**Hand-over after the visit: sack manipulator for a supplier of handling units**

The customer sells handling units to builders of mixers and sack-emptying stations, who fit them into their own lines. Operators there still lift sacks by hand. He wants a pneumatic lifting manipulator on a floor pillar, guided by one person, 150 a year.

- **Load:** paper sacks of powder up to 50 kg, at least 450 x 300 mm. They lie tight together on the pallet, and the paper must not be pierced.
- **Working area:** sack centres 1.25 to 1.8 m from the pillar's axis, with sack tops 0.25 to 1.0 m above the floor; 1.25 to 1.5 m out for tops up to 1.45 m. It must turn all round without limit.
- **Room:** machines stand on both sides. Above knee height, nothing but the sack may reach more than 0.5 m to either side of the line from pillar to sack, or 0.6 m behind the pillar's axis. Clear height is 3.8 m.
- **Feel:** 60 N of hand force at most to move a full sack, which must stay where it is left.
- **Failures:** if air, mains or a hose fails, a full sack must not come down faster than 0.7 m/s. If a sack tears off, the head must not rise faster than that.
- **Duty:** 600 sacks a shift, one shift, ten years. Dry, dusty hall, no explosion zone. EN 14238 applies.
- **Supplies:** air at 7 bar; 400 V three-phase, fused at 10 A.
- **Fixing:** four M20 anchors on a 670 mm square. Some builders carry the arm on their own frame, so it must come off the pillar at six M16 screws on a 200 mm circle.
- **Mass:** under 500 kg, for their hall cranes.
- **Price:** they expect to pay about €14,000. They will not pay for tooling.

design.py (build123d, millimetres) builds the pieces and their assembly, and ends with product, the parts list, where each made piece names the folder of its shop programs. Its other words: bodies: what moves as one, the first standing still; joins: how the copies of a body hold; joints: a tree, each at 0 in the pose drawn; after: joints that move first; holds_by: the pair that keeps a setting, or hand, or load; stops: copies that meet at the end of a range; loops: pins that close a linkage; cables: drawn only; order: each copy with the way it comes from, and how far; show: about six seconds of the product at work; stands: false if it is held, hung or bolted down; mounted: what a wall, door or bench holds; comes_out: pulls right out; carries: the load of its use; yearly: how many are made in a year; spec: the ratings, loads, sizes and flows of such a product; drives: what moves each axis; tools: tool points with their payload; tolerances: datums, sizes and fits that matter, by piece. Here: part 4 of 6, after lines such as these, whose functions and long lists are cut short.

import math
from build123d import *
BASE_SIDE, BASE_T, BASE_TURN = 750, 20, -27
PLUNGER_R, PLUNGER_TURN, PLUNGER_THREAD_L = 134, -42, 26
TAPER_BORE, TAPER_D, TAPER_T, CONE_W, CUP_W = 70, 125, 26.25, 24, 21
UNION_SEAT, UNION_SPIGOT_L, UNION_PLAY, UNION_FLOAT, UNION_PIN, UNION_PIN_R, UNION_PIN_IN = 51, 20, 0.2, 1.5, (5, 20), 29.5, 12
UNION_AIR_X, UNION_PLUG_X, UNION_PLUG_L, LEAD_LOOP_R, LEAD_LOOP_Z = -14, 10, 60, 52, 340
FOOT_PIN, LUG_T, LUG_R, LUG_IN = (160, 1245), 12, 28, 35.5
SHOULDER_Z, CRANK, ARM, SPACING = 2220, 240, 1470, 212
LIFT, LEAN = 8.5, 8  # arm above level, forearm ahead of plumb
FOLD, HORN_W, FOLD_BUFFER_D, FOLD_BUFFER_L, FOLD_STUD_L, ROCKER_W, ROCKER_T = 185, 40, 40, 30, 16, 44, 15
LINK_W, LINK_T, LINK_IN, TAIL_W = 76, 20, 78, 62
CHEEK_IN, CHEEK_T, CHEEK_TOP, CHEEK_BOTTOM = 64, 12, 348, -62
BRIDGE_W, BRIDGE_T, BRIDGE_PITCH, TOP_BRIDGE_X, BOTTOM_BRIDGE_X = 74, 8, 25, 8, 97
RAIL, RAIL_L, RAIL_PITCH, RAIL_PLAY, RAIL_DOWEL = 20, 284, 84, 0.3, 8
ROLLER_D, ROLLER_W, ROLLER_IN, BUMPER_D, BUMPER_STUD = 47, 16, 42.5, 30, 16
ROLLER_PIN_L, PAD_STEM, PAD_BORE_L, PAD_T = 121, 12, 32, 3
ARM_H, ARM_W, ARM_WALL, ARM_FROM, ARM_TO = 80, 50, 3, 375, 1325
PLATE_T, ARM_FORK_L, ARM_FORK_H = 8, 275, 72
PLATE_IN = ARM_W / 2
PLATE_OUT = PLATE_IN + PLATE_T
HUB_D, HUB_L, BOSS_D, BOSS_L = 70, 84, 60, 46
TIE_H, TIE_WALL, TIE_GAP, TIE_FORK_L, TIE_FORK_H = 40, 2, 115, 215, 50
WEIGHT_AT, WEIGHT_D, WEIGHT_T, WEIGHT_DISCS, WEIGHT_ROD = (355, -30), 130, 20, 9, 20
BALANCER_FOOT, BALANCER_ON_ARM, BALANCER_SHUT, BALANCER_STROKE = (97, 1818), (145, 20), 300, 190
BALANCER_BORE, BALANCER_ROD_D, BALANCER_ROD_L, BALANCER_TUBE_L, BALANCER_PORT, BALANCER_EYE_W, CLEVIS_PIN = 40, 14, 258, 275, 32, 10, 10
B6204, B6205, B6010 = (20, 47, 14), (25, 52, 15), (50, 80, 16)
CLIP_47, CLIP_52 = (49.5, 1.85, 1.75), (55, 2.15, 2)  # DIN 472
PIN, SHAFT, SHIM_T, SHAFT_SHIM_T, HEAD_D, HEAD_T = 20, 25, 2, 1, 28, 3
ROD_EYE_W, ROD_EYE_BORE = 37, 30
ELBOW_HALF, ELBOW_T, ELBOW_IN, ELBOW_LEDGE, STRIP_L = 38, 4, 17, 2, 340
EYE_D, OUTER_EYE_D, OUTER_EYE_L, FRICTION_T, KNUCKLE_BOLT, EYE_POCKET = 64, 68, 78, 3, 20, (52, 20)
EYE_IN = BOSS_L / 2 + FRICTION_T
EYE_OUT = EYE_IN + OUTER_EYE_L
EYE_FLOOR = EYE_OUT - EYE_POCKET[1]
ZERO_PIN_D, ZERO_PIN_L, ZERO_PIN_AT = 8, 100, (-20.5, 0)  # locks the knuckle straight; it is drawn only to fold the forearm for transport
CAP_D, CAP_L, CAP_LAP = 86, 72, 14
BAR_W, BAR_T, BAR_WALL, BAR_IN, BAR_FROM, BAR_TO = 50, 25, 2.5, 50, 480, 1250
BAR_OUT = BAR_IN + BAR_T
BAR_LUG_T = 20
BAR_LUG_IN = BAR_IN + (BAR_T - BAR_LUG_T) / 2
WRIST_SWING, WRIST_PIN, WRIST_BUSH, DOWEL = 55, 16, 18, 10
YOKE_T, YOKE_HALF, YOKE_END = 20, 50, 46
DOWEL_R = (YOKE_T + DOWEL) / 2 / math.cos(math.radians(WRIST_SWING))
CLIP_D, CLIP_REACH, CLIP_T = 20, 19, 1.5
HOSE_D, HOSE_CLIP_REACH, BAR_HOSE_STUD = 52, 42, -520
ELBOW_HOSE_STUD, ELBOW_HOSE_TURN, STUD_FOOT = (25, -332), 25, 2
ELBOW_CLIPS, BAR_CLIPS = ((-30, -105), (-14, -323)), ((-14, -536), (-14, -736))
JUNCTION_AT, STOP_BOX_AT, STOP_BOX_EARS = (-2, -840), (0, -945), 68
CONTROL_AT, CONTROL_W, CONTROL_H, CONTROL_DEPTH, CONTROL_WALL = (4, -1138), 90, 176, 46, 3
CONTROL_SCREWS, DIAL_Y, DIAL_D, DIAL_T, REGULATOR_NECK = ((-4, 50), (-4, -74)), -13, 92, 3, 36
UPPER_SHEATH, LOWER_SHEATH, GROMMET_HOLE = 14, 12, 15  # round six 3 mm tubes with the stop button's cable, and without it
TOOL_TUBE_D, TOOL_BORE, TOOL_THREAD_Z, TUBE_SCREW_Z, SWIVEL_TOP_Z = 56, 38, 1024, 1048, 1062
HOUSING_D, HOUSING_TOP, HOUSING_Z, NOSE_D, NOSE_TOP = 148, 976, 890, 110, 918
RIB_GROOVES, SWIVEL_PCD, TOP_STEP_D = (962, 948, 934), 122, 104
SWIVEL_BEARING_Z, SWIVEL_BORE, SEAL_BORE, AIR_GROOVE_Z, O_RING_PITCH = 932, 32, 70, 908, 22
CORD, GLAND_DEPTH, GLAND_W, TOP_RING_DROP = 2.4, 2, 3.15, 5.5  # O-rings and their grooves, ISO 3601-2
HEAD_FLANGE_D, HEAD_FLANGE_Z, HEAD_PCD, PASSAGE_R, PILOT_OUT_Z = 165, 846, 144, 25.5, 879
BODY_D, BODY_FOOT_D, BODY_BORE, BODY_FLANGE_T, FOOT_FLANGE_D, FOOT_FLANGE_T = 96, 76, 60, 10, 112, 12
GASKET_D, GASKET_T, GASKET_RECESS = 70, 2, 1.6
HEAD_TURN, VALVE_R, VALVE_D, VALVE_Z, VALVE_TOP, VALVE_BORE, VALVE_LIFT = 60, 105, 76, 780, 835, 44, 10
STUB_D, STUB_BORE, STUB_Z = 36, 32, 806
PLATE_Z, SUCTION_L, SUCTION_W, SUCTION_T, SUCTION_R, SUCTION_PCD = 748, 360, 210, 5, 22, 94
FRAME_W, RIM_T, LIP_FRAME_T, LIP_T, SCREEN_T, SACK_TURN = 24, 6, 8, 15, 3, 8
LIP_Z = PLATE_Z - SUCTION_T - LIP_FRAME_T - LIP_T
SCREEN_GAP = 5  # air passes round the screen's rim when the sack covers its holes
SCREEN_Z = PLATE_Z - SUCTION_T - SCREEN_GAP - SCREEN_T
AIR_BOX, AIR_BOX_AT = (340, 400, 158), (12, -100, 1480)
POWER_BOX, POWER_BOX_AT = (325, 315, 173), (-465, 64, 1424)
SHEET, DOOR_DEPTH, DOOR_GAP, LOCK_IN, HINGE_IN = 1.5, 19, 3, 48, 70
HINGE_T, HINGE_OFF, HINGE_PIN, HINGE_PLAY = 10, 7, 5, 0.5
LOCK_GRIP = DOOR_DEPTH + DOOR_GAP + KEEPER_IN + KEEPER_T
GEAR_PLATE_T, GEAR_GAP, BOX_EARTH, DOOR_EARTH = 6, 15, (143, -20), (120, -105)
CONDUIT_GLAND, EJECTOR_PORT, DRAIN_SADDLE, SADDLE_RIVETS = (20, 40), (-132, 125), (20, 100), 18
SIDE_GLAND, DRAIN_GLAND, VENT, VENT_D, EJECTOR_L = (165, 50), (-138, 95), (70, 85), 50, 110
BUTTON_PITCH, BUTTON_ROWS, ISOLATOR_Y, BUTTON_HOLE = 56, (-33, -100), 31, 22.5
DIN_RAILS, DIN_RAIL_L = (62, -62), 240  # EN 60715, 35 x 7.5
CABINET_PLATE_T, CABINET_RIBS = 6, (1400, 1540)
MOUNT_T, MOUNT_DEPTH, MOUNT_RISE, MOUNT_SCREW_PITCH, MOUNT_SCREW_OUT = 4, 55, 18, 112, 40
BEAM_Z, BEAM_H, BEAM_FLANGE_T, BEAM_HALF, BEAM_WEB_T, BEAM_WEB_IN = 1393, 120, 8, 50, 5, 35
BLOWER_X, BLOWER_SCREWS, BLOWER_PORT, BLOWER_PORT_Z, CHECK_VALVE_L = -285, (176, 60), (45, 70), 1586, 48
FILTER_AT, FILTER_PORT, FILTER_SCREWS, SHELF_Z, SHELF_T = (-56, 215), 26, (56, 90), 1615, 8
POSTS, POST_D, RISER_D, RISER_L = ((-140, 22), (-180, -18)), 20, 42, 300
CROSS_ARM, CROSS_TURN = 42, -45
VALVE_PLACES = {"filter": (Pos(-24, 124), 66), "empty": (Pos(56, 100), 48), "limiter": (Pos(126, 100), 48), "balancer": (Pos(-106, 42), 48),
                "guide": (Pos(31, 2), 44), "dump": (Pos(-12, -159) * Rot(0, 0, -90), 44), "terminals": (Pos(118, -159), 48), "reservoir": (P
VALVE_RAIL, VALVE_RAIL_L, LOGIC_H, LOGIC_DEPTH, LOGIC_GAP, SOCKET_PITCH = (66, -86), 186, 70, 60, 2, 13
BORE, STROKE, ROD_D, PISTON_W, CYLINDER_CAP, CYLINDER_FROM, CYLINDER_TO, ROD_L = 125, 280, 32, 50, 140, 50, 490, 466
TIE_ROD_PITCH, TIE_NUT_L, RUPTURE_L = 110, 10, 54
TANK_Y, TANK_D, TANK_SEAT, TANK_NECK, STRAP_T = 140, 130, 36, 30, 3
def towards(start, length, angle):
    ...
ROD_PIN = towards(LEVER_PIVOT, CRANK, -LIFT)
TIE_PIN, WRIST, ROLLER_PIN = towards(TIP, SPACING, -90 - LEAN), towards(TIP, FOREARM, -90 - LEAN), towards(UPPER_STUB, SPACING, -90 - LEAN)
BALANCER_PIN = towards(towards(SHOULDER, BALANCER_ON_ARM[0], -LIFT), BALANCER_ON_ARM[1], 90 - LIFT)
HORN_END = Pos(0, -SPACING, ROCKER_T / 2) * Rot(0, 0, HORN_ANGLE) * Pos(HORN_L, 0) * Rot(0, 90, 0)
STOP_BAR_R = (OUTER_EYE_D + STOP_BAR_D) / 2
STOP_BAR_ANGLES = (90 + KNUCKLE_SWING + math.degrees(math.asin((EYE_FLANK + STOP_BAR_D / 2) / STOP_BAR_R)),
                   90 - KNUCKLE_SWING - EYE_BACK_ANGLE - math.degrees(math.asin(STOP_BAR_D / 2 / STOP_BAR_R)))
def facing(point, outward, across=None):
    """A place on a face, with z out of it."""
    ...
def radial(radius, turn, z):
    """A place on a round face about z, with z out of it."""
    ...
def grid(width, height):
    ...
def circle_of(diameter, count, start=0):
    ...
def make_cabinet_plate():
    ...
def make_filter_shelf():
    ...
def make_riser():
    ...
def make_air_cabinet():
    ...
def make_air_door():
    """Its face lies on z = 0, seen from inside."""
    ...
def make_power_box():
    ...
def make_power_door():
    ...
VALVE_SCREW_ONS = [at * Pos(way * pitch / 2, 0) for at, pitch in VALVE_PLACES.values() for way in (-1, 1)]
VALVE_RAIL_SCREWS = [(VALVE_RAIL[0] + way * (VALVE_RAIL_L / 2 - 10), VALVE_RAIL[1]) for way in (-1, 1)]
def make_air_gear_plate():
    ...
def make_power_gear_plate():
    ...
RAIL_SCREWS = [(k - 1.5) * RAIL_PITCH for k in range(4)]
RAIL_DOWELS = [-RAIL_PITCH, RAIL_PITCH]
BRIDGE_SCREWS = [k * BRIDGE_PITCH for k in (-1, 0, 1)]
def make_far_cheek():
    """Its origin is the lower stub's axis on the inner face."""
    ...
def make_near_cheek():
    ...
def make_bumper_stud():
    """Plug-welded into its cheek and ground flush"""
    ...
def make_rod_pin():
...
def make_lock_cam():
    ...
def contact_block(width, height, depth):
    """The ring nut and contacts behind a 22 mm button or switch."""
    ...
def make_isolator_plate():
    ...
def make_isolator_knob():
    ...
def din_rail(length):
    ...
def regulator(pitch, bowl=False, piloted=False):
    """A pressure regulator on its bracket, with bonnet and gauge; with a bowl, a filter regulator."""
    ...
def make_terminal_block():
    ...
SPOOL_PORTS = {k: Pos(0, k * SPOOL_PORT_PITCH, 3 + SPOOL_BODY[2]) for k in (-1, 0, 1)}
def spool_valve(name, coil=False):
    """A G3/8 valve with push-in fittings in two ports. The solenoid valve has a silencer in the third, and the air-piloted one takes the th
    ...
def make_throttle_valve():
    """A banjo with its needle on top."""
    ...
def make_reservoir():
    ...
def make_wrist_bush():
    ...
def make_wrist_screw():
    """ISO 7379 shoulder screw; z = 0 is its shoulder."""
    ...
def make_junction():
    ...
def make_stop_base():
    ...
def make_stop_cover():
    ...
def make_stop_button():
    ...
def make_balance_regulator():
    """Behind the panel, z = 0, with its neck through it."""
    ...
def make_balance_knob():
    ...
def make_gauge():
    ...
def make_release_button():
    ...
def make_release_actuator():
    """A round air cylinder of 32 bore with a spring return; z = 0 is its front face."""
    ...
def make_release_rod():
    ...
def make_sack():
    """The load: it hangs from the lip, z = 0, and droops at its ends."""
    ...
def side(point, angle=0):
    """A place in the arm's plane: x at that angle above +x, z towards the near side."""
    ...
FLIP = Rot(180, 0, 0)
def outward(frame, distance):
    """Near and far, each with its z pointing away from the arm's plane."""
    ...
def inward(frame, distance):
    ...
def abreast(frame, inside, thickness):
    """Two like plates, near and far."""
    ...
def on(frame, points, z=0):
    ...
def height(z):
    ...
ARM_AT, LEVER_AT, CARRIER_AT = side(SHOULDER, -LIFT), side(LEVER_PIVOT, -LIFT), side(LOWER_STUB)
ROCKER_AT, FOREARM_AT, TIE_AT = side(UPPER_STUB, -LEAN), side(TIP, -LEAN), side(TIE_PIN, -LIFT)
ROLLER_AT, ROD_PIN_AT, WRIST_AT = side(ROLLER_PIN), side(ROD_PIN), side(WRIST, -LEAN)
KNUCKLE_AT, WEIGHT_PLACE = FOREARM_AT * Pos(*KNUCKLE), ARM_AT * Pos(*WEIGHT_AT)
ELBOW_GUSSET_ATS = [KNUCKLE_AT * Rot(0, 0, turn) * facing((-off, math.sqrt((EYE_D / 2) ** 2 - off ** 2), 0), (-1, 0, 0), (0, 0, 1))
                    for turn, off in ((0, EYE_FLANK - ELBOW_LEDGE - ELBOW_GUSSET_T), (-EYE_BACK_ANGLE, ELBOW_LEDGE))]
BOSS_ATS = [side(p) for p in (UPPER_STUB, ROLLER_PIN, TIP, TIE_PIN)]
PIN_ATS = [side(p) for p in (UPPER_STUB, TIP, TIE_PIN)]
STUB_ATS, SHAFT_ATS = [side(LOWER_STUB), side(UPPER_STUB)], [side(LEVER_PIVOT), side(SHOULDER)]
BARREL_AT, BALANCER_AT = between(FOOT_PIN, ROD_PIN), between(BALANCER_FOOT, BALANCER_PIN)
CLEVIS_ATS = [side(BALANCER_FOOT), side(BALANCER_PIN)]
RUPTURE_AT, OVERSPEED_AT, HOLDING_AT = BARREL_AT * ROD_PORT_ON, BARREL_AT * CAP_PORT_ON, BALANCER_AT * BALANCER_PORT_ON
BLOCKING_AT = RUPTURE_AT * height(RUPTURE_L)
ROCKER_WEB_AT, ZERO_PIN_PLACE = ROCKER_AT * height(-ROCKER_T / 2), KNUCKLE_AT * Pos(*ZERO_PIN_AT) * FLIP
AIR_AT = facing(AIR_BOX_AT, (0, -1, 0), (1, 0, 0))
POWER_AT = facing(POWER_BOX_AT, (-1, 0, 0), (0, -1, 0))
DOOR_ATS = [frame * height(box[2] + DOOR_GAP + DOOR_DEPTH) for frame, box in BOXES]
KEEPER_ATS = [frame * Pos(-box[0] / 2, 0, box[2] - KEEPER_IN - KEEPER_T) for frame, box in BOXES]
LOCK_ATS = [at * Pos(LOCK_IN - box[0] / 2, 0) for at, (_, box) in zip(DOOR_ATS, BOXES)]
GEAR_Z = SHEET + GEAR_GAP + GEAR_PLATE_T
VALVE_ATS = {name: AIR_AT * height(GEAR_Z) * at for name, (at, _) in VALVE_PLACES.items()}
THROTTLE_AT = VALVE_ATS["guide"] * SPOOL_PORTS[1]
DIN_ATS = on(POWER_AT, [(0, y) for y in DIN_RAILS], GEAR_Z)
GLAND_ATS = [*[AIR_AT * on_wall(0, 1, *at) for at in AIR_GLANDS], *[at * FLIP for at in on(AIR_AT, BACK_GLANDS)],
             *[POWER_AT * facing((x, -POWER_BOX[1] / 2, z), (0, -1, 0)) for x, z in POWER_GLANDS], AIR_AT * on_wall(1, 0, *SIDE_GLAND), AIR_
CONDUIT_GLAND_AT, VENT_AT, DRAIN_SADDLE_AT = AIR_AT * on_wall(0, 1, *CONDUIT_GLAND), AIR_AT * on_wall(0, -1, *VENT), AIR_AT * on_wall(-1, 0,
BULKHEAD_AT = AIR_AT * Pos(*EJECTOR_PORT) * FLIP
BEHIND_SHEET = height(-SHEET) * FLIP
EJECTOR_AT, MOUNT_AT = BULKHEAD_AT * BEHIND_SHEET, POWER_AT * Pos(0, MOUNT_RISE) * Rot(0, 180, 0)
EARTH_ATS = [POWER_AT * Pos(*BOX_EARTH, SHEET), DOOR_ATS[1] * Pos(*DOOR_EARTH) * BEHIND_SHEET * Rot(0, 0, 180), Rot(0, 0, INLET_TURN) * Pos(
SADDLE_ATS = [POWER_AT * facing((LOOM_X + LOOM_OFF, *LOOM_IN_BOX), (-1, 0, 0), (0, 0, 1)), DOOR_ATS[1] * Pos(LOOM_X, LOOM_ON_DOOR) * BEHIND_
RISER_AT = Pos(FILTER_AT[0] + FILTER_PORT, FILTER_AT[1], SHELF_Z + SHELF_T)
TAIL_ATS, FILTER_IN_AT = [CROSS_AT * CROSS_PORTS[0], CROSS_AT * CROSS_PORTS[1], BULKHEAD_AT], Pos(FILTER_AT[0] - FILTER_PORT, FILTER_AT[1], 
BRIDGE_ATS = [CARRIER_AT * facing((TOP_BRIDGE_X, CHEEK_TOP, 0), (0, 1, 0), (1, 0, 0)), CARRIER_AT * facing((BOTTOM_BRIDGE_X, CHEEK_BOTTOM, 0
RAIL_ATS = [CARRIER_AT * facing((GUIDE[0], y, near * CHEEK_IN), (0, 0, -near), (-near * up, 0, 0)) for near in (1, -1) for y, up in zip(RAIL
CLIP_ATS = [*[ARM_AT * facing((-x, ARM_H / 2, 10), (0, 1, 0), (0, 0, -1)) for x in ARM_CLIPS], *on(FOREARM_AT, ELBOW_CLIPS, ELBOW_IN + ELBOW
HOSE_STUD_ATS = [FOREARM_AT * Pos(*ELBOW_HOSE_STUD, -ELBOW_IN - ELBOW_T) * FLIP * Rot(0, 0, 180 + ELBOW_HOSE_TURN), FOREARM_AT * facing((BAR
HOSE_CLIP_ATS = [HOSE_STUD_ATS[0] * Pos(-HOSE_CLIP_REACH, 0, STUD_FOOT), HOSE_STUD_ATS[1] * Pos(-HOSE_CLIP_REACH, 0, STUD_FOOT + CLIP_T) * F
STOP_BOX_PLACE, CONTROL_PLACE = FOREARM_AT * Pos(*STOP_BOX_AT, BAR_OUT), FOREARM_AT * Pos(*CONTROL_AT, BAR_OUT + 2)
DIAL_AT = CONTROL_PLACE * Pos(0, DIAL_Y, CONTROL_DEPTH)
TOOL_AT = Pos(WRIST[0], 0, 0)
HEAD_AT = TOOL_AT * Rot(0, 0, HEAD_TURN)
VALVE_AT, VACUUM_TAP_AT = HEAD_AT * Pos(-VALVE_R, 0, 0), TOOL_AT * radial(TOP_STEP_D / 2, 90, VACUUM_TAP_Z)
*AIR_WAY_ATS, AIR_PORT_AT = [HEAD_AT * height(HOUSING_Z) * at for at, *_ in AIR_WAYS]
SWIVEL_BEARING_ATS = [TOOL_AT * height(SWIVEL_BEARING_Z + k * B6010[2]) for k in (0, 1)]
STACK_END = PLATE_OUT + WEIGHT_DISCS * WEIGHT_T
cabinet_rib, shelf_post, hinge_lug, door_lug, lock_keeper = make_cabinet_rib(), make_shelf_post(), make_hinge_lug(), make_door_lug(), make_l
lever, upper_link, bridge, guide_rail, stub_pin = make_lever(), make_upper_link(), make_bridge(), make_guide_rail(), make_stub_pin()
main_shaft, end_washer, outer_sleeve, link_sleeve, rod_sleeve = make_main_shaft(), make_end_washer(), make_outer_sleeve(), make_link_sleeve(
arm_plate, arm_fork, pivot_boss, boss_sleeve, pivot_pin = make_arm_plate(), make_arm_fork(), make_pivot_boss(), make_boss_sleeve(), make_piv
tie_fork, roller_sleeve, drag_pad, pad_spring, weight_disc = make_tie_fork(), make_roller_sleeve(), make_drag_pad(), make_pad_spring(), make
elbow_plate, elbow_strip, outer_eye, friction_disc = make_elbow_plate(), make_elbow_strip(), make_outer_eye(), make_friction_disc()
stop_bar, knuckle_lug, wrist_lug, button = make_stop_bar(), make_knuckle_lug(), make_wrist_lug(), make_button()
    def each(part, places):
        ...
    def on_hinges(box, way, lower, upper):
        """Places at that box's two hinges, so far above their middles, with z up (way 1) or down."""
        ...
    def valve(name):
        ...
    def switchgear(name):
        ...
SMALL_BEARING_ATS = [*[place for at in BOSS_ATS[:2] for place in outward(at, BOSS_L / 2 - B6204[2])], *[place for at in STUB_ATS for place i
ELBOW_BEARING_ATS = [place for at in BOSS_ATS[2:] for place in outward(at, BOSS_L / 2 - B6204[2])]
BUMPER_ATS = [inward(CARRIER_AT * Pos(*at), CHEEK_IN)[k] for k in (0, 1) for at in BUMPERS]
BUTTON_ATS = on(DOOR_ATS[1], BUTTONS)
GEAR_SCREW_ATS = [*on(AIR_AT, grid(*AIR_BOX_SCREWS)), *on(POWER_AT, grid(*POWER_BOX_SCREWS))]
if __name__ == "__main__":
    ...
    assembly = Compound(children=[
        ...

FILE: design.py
        *each(hose_clamp(44, 38), [*[at * height(24) * Rot(0, 0, 90) for at in TAIL_ATS], FILTER_IN_AT * height(16) * Rot(0, 0, 90)]),  # Hose clamp
        *each(shelf_post, on(height(BEAM_Z + BEAM_H), POSTS)),  # Shelf post
        height(SHELF_Z) * make_filter_shelf(),  # Filter shelf-1
        *each(cap_screw(8, 20), on(height(SHELF_Z + SHELF_T), POSTS)),  # Shelf screw
        Pos(*FILTER_AT, SHELF_Z) * make_vacuum_filter(),  # Vacuum filter-1
        *each(cap_screw(6, 20), on(Pos(*FILTER_AT, SHELF_Z + SHELF_T), grid(*FILTER_SCREWS))),  # Filter screw
        RISER_AT * make_riser(),  # Riser-1
        RISER_AT * height(RISER_L) * make_hose_cuff(),  # Hose cuff-1
        *each(hose_clamp(HOSE_D + 6, HOSE_D + 6), [RISER_AT * height(RISER_L + z) * Rot(0, 0, 90) for z in (-12, 16)]),  # Cuff clamp
        # Cabinets
        *each(cabinet_rib, [height(z) for z in CABINET_RIBS]),  # Cabinet rib
        AIR_AT * height(-CABINET_PLATE_T) * make_cabinet_plate(),  # Cabinet plate-1
        AIR_AT * make_air_cabinet(),  # Air cabinet-1
        DOOR_ATS[0] * Rot(0, 180, 0) * make_air_door(),  # Air door-1
        AIR_AT * height(AIR_BOX[2]) * door_seal(*AIR_BOX[:2]),  # Air door seal-1
        POWER_AT * make_power_box(),  # Power box-1
        DOOR_ATS[1] * Rot(0, 180, 0) * make_power_door(),  # Power door-1
        POWER_AT * height(POWER_BOX[2]) * door_seal(*POWER_BOX[:2]),  # Power door seal-1
        *each(hinge_lug, on_hinges(0, 1, -HINGE_T, HINGE_PLAY)),  # Air hinge lug
        *each(hinge_lug, on_hinges(1, 1, -HINGE_T, HINGE_PLAY)),  # Power hinge lug
        *each(door_lug, on_hinges(0, -1, HINGE_T, 0)),  # Air door lug
        *each(door_lug, on_hinges(1, -1, HINGE_T, 0)),  # Power door lug
        *each(dowel(HINGE_PIN, 2 * HINGE_T), [at for box in (0, 1) for at in on_hinges(box, 1, -HINGE_T, HINGE_PLAY - HINGE_T)]),  # Hinge pin
        KEEPER_ATS[0] * lock_keeper,  # Air lock keeper-1
        KEEPER_ATS[1] * lock_keeper,  # Power lock keeper-1
        *each(make_lock_housing(), LOCK_ATS),  # Lock housing
        *each(make_lock_plug(), LOCK_ATS),  # Lock plug
        *each(nut(22, 4, 27), [at * BEHIND_SHEET for at in LOCK_ATS]),  # Lock nut
        *each(make_lock_cam(), [at * height(-LOCK_GRIP) for at in LOCK_ATS]),  # Lock cam
        *each(weld_stud(), EARTH_ATS),  # Earth stud
        *each(ring_terminal(), [at * height(STUD_FOOT) for at in EARTH_ATS]),  # Earth terminal
        *each(nut(6, 6), [at * height(STUD_FOOT + 1) for at in EARTH_ATS]),  # Earth nut
        *each(loom_saddle(), SADDLE_ATS),  # Loom saddle
        *each(nut(8, 6.5, 14), [at * height(-wall) * FLIP for at, wall in zip(GEAR_SCREW_ATS, [CABINET_PLATE_T] * 4 + [MOUNT_T] * 4)]),  # Weld nut
        *each(stand_off(), [at * height(SHEET) for at in GEAR_SCREW_ATS]),  # Stand-off bolt
        *each(cap_screw(8, 16), [at * height(GEAR_Z) for at in GEAR_SCREW_ATS]),  # Cabinet screw
        AIR_AT * height(SHEET + GEAR_GAP) * make_air_gear_plate(),  # Air gear plate-1
        POWER_AT * height(SHEET + GEAR_GAP) * make_power_gear_plate(),  # Power gear plate-1
        *each(gland(16, 10), GLAND_ATS),  # Cabinet gland
        *each(nut(16, 4, 20), [at * BEHIND_SHEET for at in GLAND_ATS]),  # Gland nut
        CONDUIT_GLAND_AT * gland(32, 20),  # Conduit gland-1
        CONDUIT_GLAND_AT * BEHIND_SHEET * nut(32, 4, 38),  # Conduit nut-1
        VENT_AT * make_vent(),  # Cabinet vent-1
        VENT_AT * BEHIND_SHEET * nut(VENT_D, 5, 60),  # Vent nut-1
        DRAIN_SADDLE_AT * BEHIND_SHEET * make_drain_saddle(),  # Drain saddle-1
        *each(rivet(3, SHEET + 1), on(DRAIN_SADDLE_AT, [(way * SADDLE_RIVETS / 2, 0) for way in (-1, 1)])),  # Saddle rivet
        BULKHEAD_AT * hose_tail(33, 9),  # Bulkhead tail-1
        EJECTOR_AT * make_ejector(),  # Ejector-1
        EJECTOR_AT * Pos(0, 9, EJECTOR_L) * make_whistle(),  # Whistle-1
        VALVE_ATS["filter"] * regulator(VALVE_PLACES["filter"][1], bowl=True),  # Filter regulator-1
        *each(regulator(VALVE_PLACES["empty"][1]), [VALVE_ATS[name] for name in ("empty", "limiter", "balancer")]),  # Pilot regulator
        VALVE_ATS["booster"] * regulator(VALVE_PLACES["booster"][1], piloted=True),  # Booster regulator-1
        VALVE_ATS["dump"] * spool_valve("dump", coil=True),  # Dump valve-1
        VALVE_ATS["guide"] * spool_valve("guide"),  # Guide valve-1
        THROTTLE_AT * make_throttle_valve(),  # Throttle valve-1
        AIR_AT * Pos(*VALVE_RAIL, GEAR_Z) * din_rail(VALVE_RAIL_L),  # Valve rail-1

        *each(cap_screw(5, 8), on(AIR_AT, VALVE_RAIL_SCREWS, GEAR_Z + 1)),  # Valve rail screw
        valve("brake"),  # Brake valve-1
        valve("fault"),  # Fault valve-1
        valve("threshold"),  # Threshold valve-1
        valve("interlock"),  # Interlock valve-1
        valve("selector"),  # Selector valve-1
        valve("load"),  # Load valve-1
        valve("lowering"),  # Lowering valve-1
        valve("enable"),  # Enable valve-1
        VALVE_ATS["terminals"] * make_terminal_block(),  # Terminal block-1
        VALVE_ATS["reservoir"] * make_reservoir(),  # Reservoir-1
        *each(cap_screw(5, 10), [AIR_AT * height(GEAR_Z + 3) * place for place in VALVE_SCREW_ONS]),  # Valve screw
        *each(din_rail(DIN_RAIL_L), DIN_ATS),  # DIN rail
        *each(cap_screw(5, 8), [at * Pos(way * (DIN_RAIL_L / 2 - 10), 0, 1) for at in DIN_ATS for way in (-1, 1)]),  # DIN rail screw
        switchgear("Motor breaker"),  # Motor breaker-1
        switchgear("Contactor"),  # Contactor-1
        switchgear("Control fuse"),  # Control fuse-1
        switchgear("Power supply"),  # Power supply-1
        switchgear("Safety relay"),  # Safety relay-1
        switchgear("Buffer module"),  # Buffer module-1
        switchgear("Terminal row"),  # Terminal row-1
        *each(button, [BUTTON_ATS[0], BUTTON_ATS[2]]),  # White lamp
        *each(button, [BUTTON_ATS[1], *BUTTON_ATS[4:]]),  # Amber button
        BUTTON_ATS[3] * button,  # Black button-1
        *each(contact_block(30, 40, 44), [at * BEHIND_SHEET for at in BUTTON_ATS]),  # Contact block
        DOOR_ATS[1] * Pos(0, ISOLATOR_Y) * make_isolator_plate(),  # Isolator plate-1
        DOOR_ATS[1] * Pos(0, ISOLATOR_Y, 6) * make_isolator_knob(),  # Isolator knob-1
        DOOR_ATS[1] * Pos(0, ISOLATOR_Y) * BEHIND_SHEET * contact_block(54, 60, 62),  # Isolator switch-1
        # Lift
        BARREL_AT * make_cylinder_barrel(),  # Cylinder barrel-1
        BARREL_AT * height(math.dist(FOOT_PIN, ROD_PIN)) * make_cylinder_rod(),  # Cylinder rod-1
        RUPTURE_AT * make_rupture_valve(),  # Rupture valve-1
        BLOCKING_AT * make_blocking_valve(),  # Blocking valve-1
        OVERSPEED_AT * make_overspeed_valve(),  # Overspeed valve-1
        OVERSPEED_AT * TANK_SEAT_ON * make_oil_tank(),  # Oil tank-1
        BARREL_AT * height(CYLINDER_TO + TIE_NUT_L) * make_tank_strap(),  # Tank strap-1
        *each(hex_bolt(12, 20), [BARREL_AT * at * height(STRAP_T) for at in TIE_NUT_ONS[2:]]),  # Strap bolt
        HOLDING_AT * make_holding_valve(),  # Holding valve-1
        BALANCER_AT * make_balancer_tube(),  # Balancer tube-1
        BALANCER_AT * height(math.dist(BALANCER_FOOT, BALANCER_PIN)) * make_balancer_rod(),  # Balancer rod-1
        *each(clevis_pin(), [at * height(PLATE_OUT) for at in CLEVIS_ATS]),  # Clevis pin
        *each(ring(16, CLEVIS_PIN + 0.3, PLATE_IN - BALANCER_EYE_W / 2 - 0.5), [place for at in CLEVIS_ATS for place in inward(at, PLATE_IN)]),  # Clevis spacer
        *each(circlip(15, 9.6, 1), [outward(at, PLATE_OUT + 0.55)[1] for at in CLEVIS_ATS]),  # Clevis circlip
        *each(lever, inward(LEVER_AT, LINK_IN)),  # Lever
        ROD_PIN_AT * make_rod_pin(),  # Rod pin-1
        *each(rod_sleeve, outward(ROD_PIN_AT, (ROD_EYE_W + 1) / 2)),  # Rod sleeve
        ROD_PIN_AT * height(-(ROD_EYE_W + 1) / 2) * make_eye_bush(),  # Eye bush-1
        *each(upper_link, inward(ARM_AT, LINK_IN)),  # Upper link
        CARRIER_AT * height(CHEEK_IN) * make_near_cheek(),  # Near cheek-1
        CARRIER_AT * height(-CHEEK_IN) * make_far_cheek(),  # Far cheek-1
        *each(bridge, BRIDGE_ATS),  # Bridge
        *each(button_screw(6, 20), [at * Pos(x, way * (CHEEK_IN + CHEEK_T / 2), BRIDGE_T) for at in BRIDGE_ATS for x in BRIDGE_SCREWS for way in (-1, 1)]),  # Bridge screw
        *each(guide_rail, RAIL_ATS),  # Guide rail
        *each(cap_screw(6, 20), [at * Pos(x, 0, RAIL - 6) for at in RAIL_ATS for x in RAIL_SCREWS]),  # Rail screw
        *each(dowel(RAIL_DOWEL, 2 * CHEEK_T), [at * Pos(x, 0, -CHEEK_T) for at in RAIL_ATS for x in RAIL_DOWELS]),  # Rail dowel
        *each(make_bumper_stud(), [at * height(-CHEEK_T) for at in BUMPER_ATS]),  # Bumper stud
        *each(ring(BUMPER_D, BUMPER_STUD + 0.1, RAIL), BUMPER_ATS),  # Reach bumper
        *each(stub_pin, [place for at in STUB_ATS for place in outward(at, CHEEK_IN)]),  # Stub pin
        *each(ring(PIN + 8, PIN + 0.1, SHIM_T), [place for ats, z in ((BOSS_ATS, BOSS_L / 2), (STUB_ATS, CHEEK_IN + CHEEK_T), (STUB_ATS, LINK_IN + B6204[2])) for at in ats for place in outward(at, z)]),  # Shim
        *each(inner_ring(*B6204), SMALL_BEARING_ATS),  # Pivot bearing inner
        *each(outer_ring(*B6204), SMALL_BEARING_ATS),  # Pivot bearing outer
        *each(inner_ring(*B6204), ELBOW_BEARING_ATS),  # Elbow bearing inner
        *each(outer_ring(*B6204), ELBOW_BEARING_ATS),  # Elbow bearing outer
        # Arm, rocker and tie
        ARM_AT * Pos(-ARM_FROM, 0) * make_arm_tube(),  # Arm tube-1
        *each(arm_plate, abreast(ARM_AT, PLATE_IN, PLATE_T)),  # Arm plate
        *each(arm_fork, abreast(ARM_AT * Pos(-ARM, 0), PLATE_IN, PLATE_T)),  # Arm fork
        ARM_AT * make_arm_hub(),  # Arm hub-1
        *each(circlip(CLIP_52[0], 45, CLIP_52[2]), outward(ARM_AT, HUB_L / 2 - B6205[2] - CLIP_52[2])),  # Hub circlip
        WEIGHT_PLACE * height(-PLATE_IN) * make_weight_core(),  # Weight core-1
        *each(weight_disc, [place for k in range(WEIGHT_DISCS) for place in outward(WEIGHT_PLACE, PLATE_OUT + k * WEIGHT_T)]),  # Weight disc
        WEIGHT_PLACE * height(STACK_END + 37) * FLIP * dowel(WEIGHT_ROD, 2 * (STACK_END + 37)),  # Weight rod-1
        *each(nut(20, 18, collar=6), outward(WEIGHT_PLACE, STACK_END)),  # Weight nut
        *each(pivot_boss, BOSS_ATS),  # Pivot boss
        *each(circlip(CLIP_47[0], 41, CLIP_47[2]), [place for at in BOSS_ATS for place in outward(at, BOSS_L / 2 - B6204[2] - CLIP_47[2])]),  # Boss circlip
        *each(boss_sleeve, [at * height(B6204[2] - BOSS_L / 2) for at in BOSS_ATS]),  # Boss sleeve
        *each(pivot_pin, [at * height(PLATE_OUT) for at in PIN_ATS]),  # Pivot pin
        ROCKER_WEB_AT * make_rocker_web(),  # Rocker web-1
        ROCKER_WEB_AT * HORN_END * make_fold_buffer(),  # Fold buffer-1
        TIE_AT * Pos(TIE_GAP, 0) * make_tie_tube(),  # Tie tube-1
        *each(tie_fork, [*abreast(TIE_AT, PLATE_IN, PLATE_T), *abreast(side(ROLLER_PIN, 180 - LIFT), PLATE_IN, PLATE_T)]),  # Tie fork
        ROLLER_AT * make_roller_pin(),  # Roller pin-1
        *each(roller_sleeve, outward(ROLLER_AT, PLATE_OUT)),  # Roller sleeve
        *each(inner_ring(PIN, ROLLER_D, ROLLER_W), outward(ROLLER_AT, ROLLER_IN)),  # Track roller inner
        *each(outer_ring(PIN, ROLLER_D, ROLLER_W), outward(ROLLER_AT, ROLLER_IN)),  # Track roller outer
        *each(ring(PIN + 8, PIN + 0.1, SHIM_T), outward(ROLLER_AT, ROLLER_IN + ROLLER_W)),  # Shim
        *each(pad_spring, outward(ROLLER_AT, ROLLER_PIN_L / 2 - PAD_BORE_L)),  # Pad spring
        *each(drag_pad, outward(ROLLER_AT, CHEEK_IN)),  # Drag pad
        *each(p_clip(CLIP_D, CLIP_REACH, 5.5), CLIP_ATS),  # Conduit clip
        *each(button_screw(5, 12), [at * Pos(CLIP_REACH, 0, CLIP_T) for at in CLIP_ATS]),  # Clip screw
        *each(rivet_nut(), [*[at * Pos(CLIP_REACH, 0) for at in CLIP_ATS[:-len(BAR_CLIPS)]], *on(FOREARM_AT, BAR_HOLES, BAR_OUT)]),  # Rivet nut
        *each(weld_stud(), HOSE_STUD_ATS),  # Hose clip stud
        *each(p_clip(HOSE_D, HOSE_CLIP_REACH, 6.5), HOSE_CLIP_ATS),  # Hose clip
        *each(nut(6, 6), [at * height(STUD_FOOT + CLIP_T) for at in HOSE_STUD_ATS]),  # Hose clip nut
        # Elbow and forearm
        *each(elbow_plate, abreast(FOREARM_AT, ELBOW_IN, ELBOW_T)),  # Elbow plate
        *each(elbow_strip, [FOREARM_AT * facing((way * (ELBOW_HALF - ELBOW_LEDGE - ELBOW_T), drop, 0), (way, 0, 0), (0, 0, -way)) for way, drop in ((-1, -22), (1, -4))]),  # Elbow strip
        KNUCKLE_AT * height(-BOSS_L / 2) * make_middle_eye(),  # Middle eye-1
        *each(make_elbow_gusset(), ELBOW_GUSSET_ATS),  # Elbow gusset
        *each(friction_disc, outward(KNUCKLE_AT, BOSS_L / 2)),  # Friction disc
        *each(outer_eye, outward(KNUCKLE_AT, EYE_IN)),  # Outer eye
        *each(stop_bar, on(KNUCKLE_AT, [towards((0, 0), STOP_BAR_R, angle) for angle in STOP_BAR_ANGLES])),  # Stop bar
        outward(KNUCKLE_AT, EYE_FLOOR)[1] * cap_screw(KNUCKLE_BOLT, 200),  # Knuckle bolt-1
        KNUCKLE_AT * height(EYE_FLOOR) * ring(45, 21, 5),  # Knuckle washer-1
        KNUCKLE_AT * height(EYE_FLOOR + 5) * nut(KNUCKLE_BOLT, 18, collar=6),  # Knuckle nut-1
        ZERO_PIN_PLACE * dowel(ZERO_PIN_D + 0.01, ZERO_PIN_L),  # Zero pin-1
        KNUCKLE_AT * height(EYE_OUT - CAP_LAP) * make_knuckle_cap(),  # Knuckle cap-1
        KNUCKLE_AT * radial(OUTER_EYE_D / 2 + 8, 0, EYE_OUT - CAP_LAP / 2) * set_screw(6, 8),  # Cap set screw-1
        *each(knuckle_lug, abreast(FOREARM_AT, BAR_LUG_IN, BAR_LUG_T)),  # Knuckle lug
        FOREARM_AT * Pos(0, -BAR_FROM, BAR_IN + BAR_T / 2) * make_near_bar(),  # Near bar-1
        FOREARM_AT * Pos(0, -BAR_FROM, -BAR_IN - BAR_T / 2) * make_far_bar(),  # Far bar-1
        FOREARM_AT * Pos(-14, STOP_BOX_AT[1]) * Rot(0, 90, 0) * make_bar_spacer(),  # Bar spacer-1
        *each(wrist_lug, abreast(WRIST_AT, BAR_LUG_IN, BAR_LUG_T)),  # Wrist lug
        *each(make_wrist_bush(), outward(WRIST_AT, BAR_LUG_IN)),  # Wrist bush
        *each(dowel(DOWEL, 28), outward(WRIST_AT * Pos(0, DOWEL_R), BAR_LUG_IN - 8)),  # Wrist stop pin
        FOREARM_AT * Pos(*JUNCTION_AT, BAR_OUT) * make_junction(),  # Conduit junction-1
        STOP_BOX_PLACE * make_stop_base(),  # Stop button base-1
        STOP_BOX_PLACE * make_stop_cover(),  # Stop button cover-1
        STOP_BOX_PLACE * facing((30, 0, 28), (1, 0, 0)) * make_stop_button(),  # Stop button-1
        *each(cap_screw(5, 16), on(FOREARM_AT, [JUNCTION_AT, *STOP_BOX_SCREWS], BAR_OUT + 4)),  # Fitting screw
        CONTROL_PLACE * height(-2) * make_control_plate(),  # Control plate-1
        CONTROL_PLACE * make_control_housing(),  # Control housing-1
        *each(cap_screw(5, 20), on(CONTROL_PLACE, CONTROL_SCREWS, 6)),  # Control screw
        DIAL_AT * make_dial(),  # Dial-1
        DIAL_AT * height(-CONTROL_WALL) * make_balance_regulator(),  # Balance regulator-1
        DIAL_AT * height(DIAL_T) * ring(46, REGULATOR_NECK, 16),  # Regulator nut-1
        DIAL_AT * height(24 - CONTROL_WALL) * make_balance_knob(),  # Balance knob-1
        CONTROL_PLACE * GAUGE_ON * make_gauge(),  # Vacuum gauge-1
        CONTROL_PLACE * BUTTON_ON * make_release_button(),  # Release button-1
        CONTROL_PLACE * RUN_ON * make_release_button(),  # Run button-1
        *each(nut(12, 4, 15), [CONTROL_PLACE * place * height(-CONTROL_WALL) * FLIP for place in (GAUGE_ON, BUTTON_ON, RUN_ON)]),  # Panel nut
        *each(grommet(LOWER_SHEATH), [CONTROL_PLACE * facing(at, (0, at[1], 0)) for at in LINE_HOLES]),  # Grommet
        # Tool
        TOOL_AT * height(WRIST[1] - YOKE_T / 2) * make_yoke(),  # Yoke-1
        *each(make_wrist_screw(), outward(WRIST_AT, YOKE_HALF)),  # Wrist screw
        TOOL_AT * height(TOOL_THREAD_Z) * make_tool_tube(),  # Tool tube-1
        TOOL_AT * height(HOUSING_TOP) * make_swivel_top(),  # Swivel top-1
        TOOL_AT * radial(TOOL_TUBE_D / 2 + 8, 90, TUBE_SCREW_Z) * set_screw(6, 8),  # Tube set screw-1
        TOOL_AT * height(WRIST[1] + YOKE_T + 16) * hose_clamp(HOSE_D, 44),  # Tool hose clamp-1
        TOOL_AT * height(HOUSING_TOP - TOP_RING_DROP) * o_ring(B6010[1] - 2 * GLAND_DEPTH, CORD),  # Top O-ring-1
        *each(cap_screw(6, 20), on(TOOL_AT, circle_of(SWIVEL_PCD, 6), HOUSING_TOP + 10)),  # Swivel screw
        HEAD_AT * height(HOUSING_Z) * make_swivel_housing(),  # Swivel housing-1
        AIR_WAY_ATS[0] * set_screw(8, 8),  # Wall plug-1
        AIR_WAY_ATS[1] * set_screw(6, 6),  # Cross hole plug-1
        *each(make_swivel_bearing_outer(), SWIVEL_BEARING_ATS),  # Swivel bearing outer
        *each(make_swivel_bearing_inner(), SWIVEL_BEARING_ATS),  # Swivel bearing inner
        *each(push_in_fitting(6), [AIR_PORT_AT, HEAD_AT * radial(60, 90, PILOT_OUT_Z), VALVE_AT * radial(19, 90, VALVE_TOP + 101)]),  # Air fitting
        VACUUM_TAP_AT * push_in_fitting(4),  # Vacuum tap fitting-1
        # Head
        HEAD_AT * height(HEAD_FLANGE_Z) * make_swivel_shaft(),  # Swivel shaft-1
        *each(o_ring(SEAL_BORE - 2 * GLAND_DEPTH, CORD), [TOOL_AT * height(AIR_GROOVE_Z + way * O_RING_PITCH / 2) for way in (-1, 1)]),  # Swivel O-ring
        TOOL_AT * height(SWIVEL_BEARING_Z + 2 * B6010[2]) * slotted_nut(B6010[0], 70, 11),  # Swivel nut-1
        HEAD_AT * Pos(0, PASSAGE_R, HEAD_FLANGE_Z + 0.5) * FLIP * set_screw(10, 10),  # Passage plug-1
        HEAD_AT * height(HEAD_FLANGE_Z - GASKET_RECESS) * make_flange_gasket(),  # Flange gasket-1
        HEAD_AT * height(PLATE_Z) * make_valve_body(),  # Valve body-1
        *each(cap_screw(8, 22), [at * FLIP for at in on(HEAD_AT, circle_of(HEAD_PCD, 4, 45), HEAD_FLANGE_Z - BODY_FLANGE_T)]),  # Head screw
        HEAD_AT * height(PLATE_Z) * make_valve_foot(),  # Valve foot-1
        HEAD_AT * radial(STUB_FROM, 180, STUB_Z) * make_valve_stub(),  # Valve stub-1
        VALVE_AT * height(VALVE_Z) * make_valve_barrel(),  # Valve barrel-1
        VALVE_AT * height(VALVE_TOP) * make_release_actuator(),  # Release actuator-1
        VALVE_AT * height(VALVE_TOP) * make_release_rod(),  # Release rod-1
        VALVE_AT * height(VALVE_Z) * make_poppet(),  # Poppet-1
        VALVE_AT * height(VALVE_Z - 2) * make_poppet_seal(),  # Poppet seal-1
        VALVE_AT * height(VALVE_Z + 9) * nut(10, 5),  # Poppet nut-1
        HEAD_AT * height(PLATE_Z - SUCTION_T) * make_suction_plate(),  # Suction plate-1
        HEAD_AT * height(SCREEN_Z) * make_screen(),  # Screen-1
        *each(ring(16, 8.4, SCREEN_GAP), on(HEAD_AT, circle_of(SUCTION_PCD, 4, 45), SCREEN_Z + SCREEN_T)),  # Screen spacer
        *each(button_screw(8, 25), [at * FLIP for at in on(HEAD_AT, circle_of(SUCTION_PCD, 4, 45), SCREEN_Z)]),  # Suction screw
        HEAD_AT * height(PLATE_Z) * make_rim_frame(),  # Rim frame-1
        HEAD_AT * height(LIP_Z + LIP_T) * make_lip_frame(),  # Lip frame-1
        *each(button_screw(6, 18), on(HEAD_AT, FRAME_SCREWS, PLATE_Z + RIM_T)),  # Frame screw
        HEAD_AT * height(LIP_Z) * make_suction_lip(),  # Suction lip-1
        HEAD_AT * height(LIP_Z) * Rot(0, 0, SACK_TURN) * make_sack(),  # Sack-1
    ])


# ---------------------------------------------------------------- product
def names(text):
    """The copies in a list such as "Bridge 1-2, Shim 9, Yoke"."""
    copies = []
    for item in text.split(", "):
        name, _, last = item.strip().rpartition(" ")
        first, _, final = last.partition("-")
        copies += [f"{name}-{k}" for k in range(int(first), int(final or first) + 1)] if first.isdigit() else [item if item.startswith("@") else item.strip() + "-1"]
    return copies


def made(material, finish, text, folder=None):
    return {name: {"folder": folder or name.lower().replace(" ", "_"), "material": material, "finish": finish} for name in text.split(", ")}


def standard(name, text, finish="zinc steel", **more):
    return {piece: {"bought": name, "finish": finish, **more} for piece in text.split(", ")}


def unit(name, finish, material, grams, *threads, **more):
    return {"bought": name, "finish": finish, "material": material, "grams": grams, **({"threads": list(threads)} if threads else {}), **more}


def thread(male, size, pitch, start, end, at=Location()):
    return {"male": male, "d": size, "pitch": pitch, "from": point(at, 0, 0, start), "to": point(at, 0, 0, end)}


def point(at, x=0, y=0, z=0):
    return [round(v, 3) for v in (at * Pos(x, y, z)).position]


def way(at, x=0, y=0, z=1):
    return [round(v, 6) for v in (at * Pos(x, y, z)).position - at.position]


YELLOW, BLUE, GREY, RED, BLACK = "#e6b800 paint", "#0a4a9c paint", "#c4c4c8 paint", "#d8141c paint", "#18181a paint"
S355, S235, DC01, ALUMINIUM = "structural steel S355", "mild steel S235", "steel DC01", "aluminium 6061-T6"
MALE, FEMALE = True, False
PANEL_UNIT, DOOR_LOCK = "22 mm push button or lamp 24 V, head and contact block", "quarter-turn cam lock M22 with key, 28 grip"
CYLINDER = "low-friction air cylinder, ISO 15552 body 125 x 280, short rod and eyes, oil seals and G1 port on the cap side, to order"
BALANCER = "low-friction round air cylinder, 40 bore x 190 stroke, ports in the rear cap, bushed eyes"
ON_RAIL = "push-in ports, clips on a top hat rail"
ELBOW_BEARING, HUB_BEARING = "cylindrical roller bearing NJ 204 E, greased, with Nilos ring", "cylindrical roller bearing NJ 205 E, greased, with Nilos ring"

PIECES = {
    **made(S235, BLUE, "Base plate, Gusset, Chain gusset, Pillar flange"),
    **made(S355, BLUE, "Pillar"),
    **made(S355, YELLOW, "Neck flange, Spindle, Column tube, Foot plate, Cylinder lug, Fork base, Upright, Stop plate, Fork web, Balancer lug, Lever, Upper link, Near cheek, Far cheek, Bumper stud, Bridge, "
                         "Arm tube, Arm plate, Arm fork, Arm hub, Pivot boss, Rocker web, Tie tube, Tie fork, Elbow plate, Elbow strip, Elbow gusset, Middle eye, Outer eye, Stop bar, "
                         "Knuckle lug, Near bar, Far bar, Bar spacer, Wrist lug"),
    **made(S235, YELLOW, "Cover lug, Beam bottom, Beam top, Beam web, Blower web, Box mount, Filter shelf, Cabinet rib, Cabinet plate, Tank strap, Weight core, Weight disc"),
    **made(DC01, YELLOW, "Column cap, Cover rim, Cover face, Air cabinet, Air door"),
    **made(DC01, GREY, "Power box, Power door"),
    **made(S235, YELLOW, "Air hinge lug", "hinge_lug"), **made(S235, GREY, "Power hinge lug", "hinge_lug"),
    **made(S235, YELLOW, "Air lock keeper", "lock_keeper"), **made(S235, GREY, "Power lock keeper", "lock_keeper"),
    **made(S235, YELLOW, "Air door lug", "door_lug"), **made(S235, GREY, "Power door lug", "door_lug"),
    **made(S235, "zinc steel", "Cone ring, End washer, Buffer hub, Outer sleeve, Lever sleeve, Link sleeve, Hub sleeve, Rod sleeve, Boss sleeve, Roller sleeve"),
    **made(S355, "#c9b76e zinc steel", "Tool tube, Yoke"),
    **made("alloy steel 42CrMo4", "blackened steel", "Main shaft, Rod pin, Foot pin, Stub pin, Roller pin"),
    **made("alloy steel 42CrMo4", YELLOW, "Pivot pin"),
    **made("steel C45", "blackened steel", "Guide rail"),
    **made("stainless steel 304", "stainless steel", "Brake disc, Shelf post, Screen"),
    **made("spring steel", "blackened steel", "Pad spring"),
    **made("phosphor bronze", "bronze", "Eye bush"),
    **made("phenolic laminate", "#6b4a2a plastic", "Drag pad, Friction disc"),
    **made(ALUMINIUM, "aluminium", "Riser, Swivel top, Swivel shaft, Poppet"),
    **made(ALUMINIUM, YELLOW, "Knuckle cap"),
    **made(ALUMINIUM, BLACK, "Swivel housing"),
    **made(ALUMINIUM, RED, "Valve body, Valve foot, Valve stub, Valve barrel"),
    **made("aluminium 5052-H32", "aluminium", "Air gear plate, Power gear plate, Suction plate, Rim frame, Dial"),
    **made("aluminium 5052-H32", BLACK, "Lip frame, Control plate"),
    **made("PA12", "#18181a plastic", "Control housing"),
    **made("rubber NBR", "black rubber", "Poppet seal, Flange gasket"),
    **made("foam", "black rubber", "Suction lip"),

    **standard("ISO4017 M16x35", "Flange bolt", YELLOW), **standard("ISO4017 M12x35", "Buffer bolt"), **standard("ISO4017 M12x20", "Strap bolt"), **standard("ISO4017 M10x20", "Thread-locked end screw"),
    **standard("ISO4017 M10x12", "Pillar screw"), **standard("ISO4017 M8x10", "Mount screw", YELLOW), **standard("RIVET 3x2.5", "Saddle rivet", "aluminium"),
    **standard("ISO4762 M20x200", "Knuckle bolt"), **standard("ISO4762 M10x25", "Caliper screw"), **standard("ISO4762 M8x16", "Blower screw, Cabinet screw"), **standard("ISO4762 M8x20", "Shelf screw, Disc screw"),
    **standard("ISO4762 M8x22", "Head screw"), **standard("ISO4762 M6x20", "Filter screw, Rail screw, Swivel screw"),
    **standard("ISO4762 M5x8", "DIN rail screw, Valve rail screw"), **standard("ISO4762 M5x10", "Valve screw"), **standard("ISO4762 M5x16", "Fitting screw"), **standard("ISO4762 M5x20", "Control screw"),
    **standard("ISO7380 M5x12", "Clip screw"), **standard("ISO7380 M5x10", "Cap screw"), **standard("ISO7380 M6x12", "Cover screw"), **standard("ISO7380 M6x18", "Frame screw"),
    **standard("ISO7380 M6x20", "Bridge screw"), **standard("ISO7380 M8x25", "Suction screw"),
    **standard("ISO4026 M6x8", "Cap set screw, Tube set screw", "blackened steel"), **standard("ISO4026 M10x10", "Passage plug", "blackened steel"),
    **standard("ISO4026 M8x8", "Wall plug", "blackened steel"), **standard("ISO4026 M6x6", "Cross hole plug", "blackened steel"),
    **standard("ISO4032 M20", "Anchor nut"), **standard("ISO4035 M10", "Poppet nut"),
    **standard("ISO2338 5x20", "Hinge pin, Union pin", "steel"), **standard("ISO2338 8x24", "Rail dowel", YELLOW),
    **standard("ORING 76x2.4", "Top O-ring", "black rubber", material="rubber NBR"), **standard("ORING 66x2.4", "Swivel O-ring", "black rubber", material="rubber NBR"),
    **standard("GLAND M16", "Column gland, Cabinet gland", "black plastic"),
    **standard("BEARING 6204", "Pivot bearing inner, Pivot bearing outer", "steel"), **standard("BEARING 6205", "Shaft bearing inner, Shaft bearing outer", "steel"),

    "Anchor": unit("bonded anchor stud M20", "zinc steel", "steel", 150, thread(MALE, 20, 2.5, 0, BASE_T + 42)),
    "Anchor washer": unit("ISO 7093 washer 20", "zinc steel", "steel", 77),
    "Mains socket": unit("mains inlet socket M23, five-pole, 400 V 16 A", "chrome", "brass", 70, thread(MALE, 20, 1.5, 0, -9)),
    "Shut-off valve": unit("lockable sliding-sleeve shut-off and exhaust valve M16x1.5, with a check valve in its inlet", "aluminium", "aluminium", 130, thread(MALE, 16, 1.5, 0, -8)),
    "Grommet": unit("grommet 15 x 12", "black rubber", "rubber", 1),
    "Hose chain": unit("DIN 5685 short-link chain 5 mm with snap hook", "zinc steel", "steel", 125),
    "Parking plunger": unit("indexing plunger M16x1.5, round-nosed pin 10 x 12, with rest position", "zinc steel", "steel", 110, thread(MALE, 16, 1.5, 0, PLUNGER_THREAD_L)),
    "Plunger nut": unit("ISO 8675 thin nut M16x1.5", "zinc steel", "steel", 20, thread(FEMALE, 16, 1.5, 0, 8)),

    "Slew bearing cone": unit("taper roller bearing 30214", "steel", "steel", 850),
    "Slew bearing cup": unit("taper roller bearing 30214", "steel", "steel", 420),
    "Slew nut": unit("self-locking bearing nut M70x2", "steel", "steel", 250, thread(FEMALE, TAPER_BORE, 2, 0, 12)),
    "Slew seal": unit("Nilos ring 30214 AV", "zinc steel", "steel", 40),
    "Union stator": unit("rotary air union with slip ring, 5 x 400 V 10 A", "aluminium", "aluminium", 450, thread(MALE, 23, 1, 0, -12, Pos(UNION_PLUG_X, 0, -UNION_SPIGOT_L))),
    "Union plug": unit("keyed cable plug M23, five-pole, 400 V 16 A", "chrome", "brass", 80, thread(FEMALE, 23, 1, 0, -13)),
    "Union rotor": unit("rotary air union with slip ring, 5 x 400 V 10 A", "aluminium", "aluminium", 550),
    "Brake caliper": unit("spring-applied, air-released disc brake caliper, 250 N m", "aluminium", "aluminium", 2100),
    "Lift buffer": unit("polyurethane buffer sleeve 50 x 28 x 20", "#c8c0a8 plastic", "rubber", 32),
    "Fold buffer": unit("polyurethane stud buffer 40 x 30, M8", "#c8c0a8 plastic", "rubber", 65, thread(MALE, 8, 1.25, 0, -FOLD_STUD_L)),
    "Blower": unit("side-channel blower 400 V 0.75 kW, 25 kPa, with thermal switch", YELLOW, "aluminium", 15000, thread(FEMALE, 42, 2.309, 0, -24, Pos(BLOWER_PORT[0], BLOWER_PORT[1], BLOWER_PORT_Z - BEAM_Z - BEAM_H / 2))),
    "Vacuum cross": unit("pipe cross G1 1/4", "zinc steel", "cast iron", 900, thread(MALE, 42, 2.309, 0, -16, height(-CROSS_ARM)), *[thread(FEMALE, 42, 2.309, 0, -16, at) for at in CROSS_PORTS]),
    "Vacuum check valve": unit("vacuum non-return valve G1 1/4", "aluminium", "aluminium", 170, thread(MALE, 42, 2.309, 0, -16), thread(FEMALE, 42, 2.309, CHECK_VALVE_L, CHECK_VALVE_L - 18)),
    "Relief valve": unit("vacuum relief valve G1 1/4, 25 kPa", "aluminium", "aluminium", 240, thread(MALE, 42, 2.309, 0, -14)),
    "Hose tail": unit("hose tail G1 1/4 x 38", "aluminium", "aluminium", 90, thread(MALE, 42, 2.309, 0, -14)),
    "Bulkhead tail": unit("bulkhead hose tail G1 x 38", "aluminium", "aluminium", 80, thread(MALE, 33, 2.309, 0, -9)),
    "Ejector": unit("multi-stage vacuum ejector G1, 40 m3/h, with non-return flap and silencer", "aluminium", "aluminium", 210, thread(FEMALE, 33, 2.309, 0, 9), thread(FEMALE, 6, 1, 0, -8, Pos(0, 9, EJECTOR_L))),
    "Whistle": unit("air whistle M6", "brass", "brass", 20, thread(MALE, 6, 1, 0, -6)),
    "Cabinet vent": unit("enclosure vent and silencer M50x1.5", "black plastic", "PA6", 30, thread(MALE, VENT_D, 1.5, 0, -9)),
    "Vent nut": unit("gland lock nut M50x1.5", "black plastic", "PA6", 7, thread(FEMALE, VENT_D, 1.5, 0, 5)),
    "Drain saddle": unit("two-hole saddle clip 6 mm", "zinc steel", "steel", 3),
    "Cuff clamp": unit("DIN 3017 hose clamp 50-70", "stainless steel", "stainless steel", 24),
    "Hose clip": unit("P-clip 52 mm", "zinc steel", "steel", 36),
    "Hose clip stud": unit("flanged weld stud M6", YELLOW, "steel", 4, thread(MALE, 6, 1, STUD_FOOT, 10)),
    "Hose clip nut": unit("serrated lock nut M6", "zinc steel", "steel", 3, thread(FEMALE, 6, 1, 0, 6)),
    "Hose clamp": unit("DIN 3017 hose clamp 32-50", "stainless steel", "stainless steel", 20),
    "Tool hose clamp": unit("DIN 3017 hose clamp 40-60", "stainless steel", "stainless steel", 22),
    "Vacuum filter": unit("vacuum line filter, 38 mm ports, 100 m3/h", YELLOW, "steel", 2400, *[thread(FEMALE, 6, 1, 0, -12.5, Pos(x, y)) for x, y in grid(*FILTER_SCREWS)]),
    "Hose cuff": unit("screw-on hose cuff 42 / 52", "black rubber", "rubber", 55),
    "Air door seal": unit("self-adhesive foam edge seal, lip 6 x 4.5", "#9c9ca0 plastic", "foam", 6),
    "Power door seal": unit("self-adhesive foam edge seal, lip 6 x 4.5", "#9c9ca0 plastic", "foam", 5),
    "Lock housing": unit(DOOR_LOCK, "chrome", "zinc", 45, thread(MALE, 22, 1.5, 0, 2 - LOCK_GRIP)),
    "Lock plug": unit(DOOR_LOCK, "chrome", "brass", 40),
    "Lock nut": unit(DOOR_LOCK, "zinc steel", "steel", 8, thread(FEMALE, 22, 1.5, 0, 4)),
    "Lock cam": unit(DOOR_LOCK, "zinc steel", "steel", 28),
    "Earth stud": unit("flanged weld stud M6 for earthing", "copper", "steel", 4, thread(MALE, 6, 1, STUD_FOOT, 10)),
    "Earth terminal": unit("ring terminal M6, 2.5 mm2", "tin", "copper", 2),
    "Earth nut": unit("serrated lock nut M6", "zinc steel", "steel", 3, thread(FEMALE, 6, 1, 0, 6)),
    "Loom saddle": unit("self-adhesive cable saddle with cable tie", "white plastic", "PA6", 5),
    "Weld nut": unit("DIN 929 weld nut M8", YELLOW, "steel", 6, thread(FEMALE, 8, 1.25, 0, 6.5)),
    "Stand-off bolt": unit("hexagon stand-off bolt M8 x 15, male and female", "zinc steel", "steel", 18, thread(MALE, 8, 1.25, 0, -14), thread(FEMALE, 8, 1.25, GEAR_GAP, GEAR_GAP - 12)),
    "Gland nut": unit("gland lock nut M16x1.5", "black plastic", "PA6", 1, thread(FEMALE, 16, 1.5, 0, 4)),
    "Conduit gland": unit("conduit gland M32x1.5", "black plastic", "PA6", 20, thread(MALE, 32, 1.5, 0, -8)),
    "Conduit nut": unit("gland lock nut M32x1.5", "black plastic", "PA6", 3, thread(FEMALE, 32, 1.5, 0, 4)),
    "Filter regulator": unit("filter regulator G3/8 with gauge and automatic drain, 10 bar", "aluminium", "aluminium", 520),
    "Pilot regulator": unit("precision pilot regulator G1/8 with gauge", "aluminium", "aluminium", 160),
    "Booster regulator": unit("air-piloted precision regulator G1/2", "aluminium", "aluminium", 700),
    "Selector valve": unit(f"3/2 selector valve, air pilot, spring return, {ON_RAIL}", "aluminium", "aluminium", 110),
    "Threshold valve": unit(f"vacuum threshold valve, 5/2, spring return, switches at 20 kPa, {ON_RAIL}", "aluminium", "aluminium", 90),
    "Lowering valve": unit(f"3/2 valve, normally open, air pilot, spring return, {ON_RAIL}", "aluminium", "aluminium", 80),
    "Interlock valve": unit(f"pressure threshold valve, 3/2, normally open, shuts above 1.65 bar, {ON_RAIL}", "aluminium", "aluminium", 90),
    "Load valve": unit(f"pressure threshold valve, 3/2, normally closed, opens above 2 bar, {ON_RAIL}", "aluminium", "aluminium", 90),
    "Fault valve": unit(f"5/2 memory valve, two air pilots, detented, {ON_RAIL}", "aluminium", "aluminium", 110),
    "Enable valve": unit(f"two-pressure (AND) valve, {ON_RAIL}", "aluminium", "aluminium", 60),
    "Brake valve": unit(f"3/2 solenoid valve 24 V 2 W for brake and blocking valve, {ON_RAIL}", "aluminium", "aluminium", 110),
    "Guide valve": unit("3/2 changeover valve G3/8, flow both ways, air pilot, spring return, with 10 mm push-in fittings", "aluminium", "aluminium", 290, thread(FEMALE, 16.7, 1.337, 0, -11, SPOOL_PORTS[1])),
    "Throttle valve": unit("banjo throttle valve G3/8 with a non-return valve in series, outflow only", "aluminium", "aluminium", 110, thread(MALE, 16.7, 1.337, 0, -9)),
    "Dump valve": unit("3/2 solenoid valve G3/8 24 V 2 W, normally closed, vents the booster's supply, with 10 mm push-in fittings and silencer", "aluminium", "aluminium", 380),
    "Terminal block": unit("terminal block 24 V, eight poles", "#90949a plastic", "plastic", 30),
    "Valve rail": unit("top hat rail EN 60715, 35 x 7.5, 186 long", "zinc steel", "steel", 70),
    "Reservoir": unit("air reservoir 0.6 l, 16 bar, seven ports", "stainless steel", "stainless steel", 700),
    "DIN rail": unit("top hat rail EN 60715, 35 x 7.5", "zinc steel", "steel", 90),
    "Motor breaker": unit("motor circuit breaker 400 V 1.6 to 2.5 A", "#d8d8d4 plastic", "plastic", 280),
    "Contactor": unit("contactor 400 V 9 A, coil 24 V", "#505458 plastic", "plastic", 320),
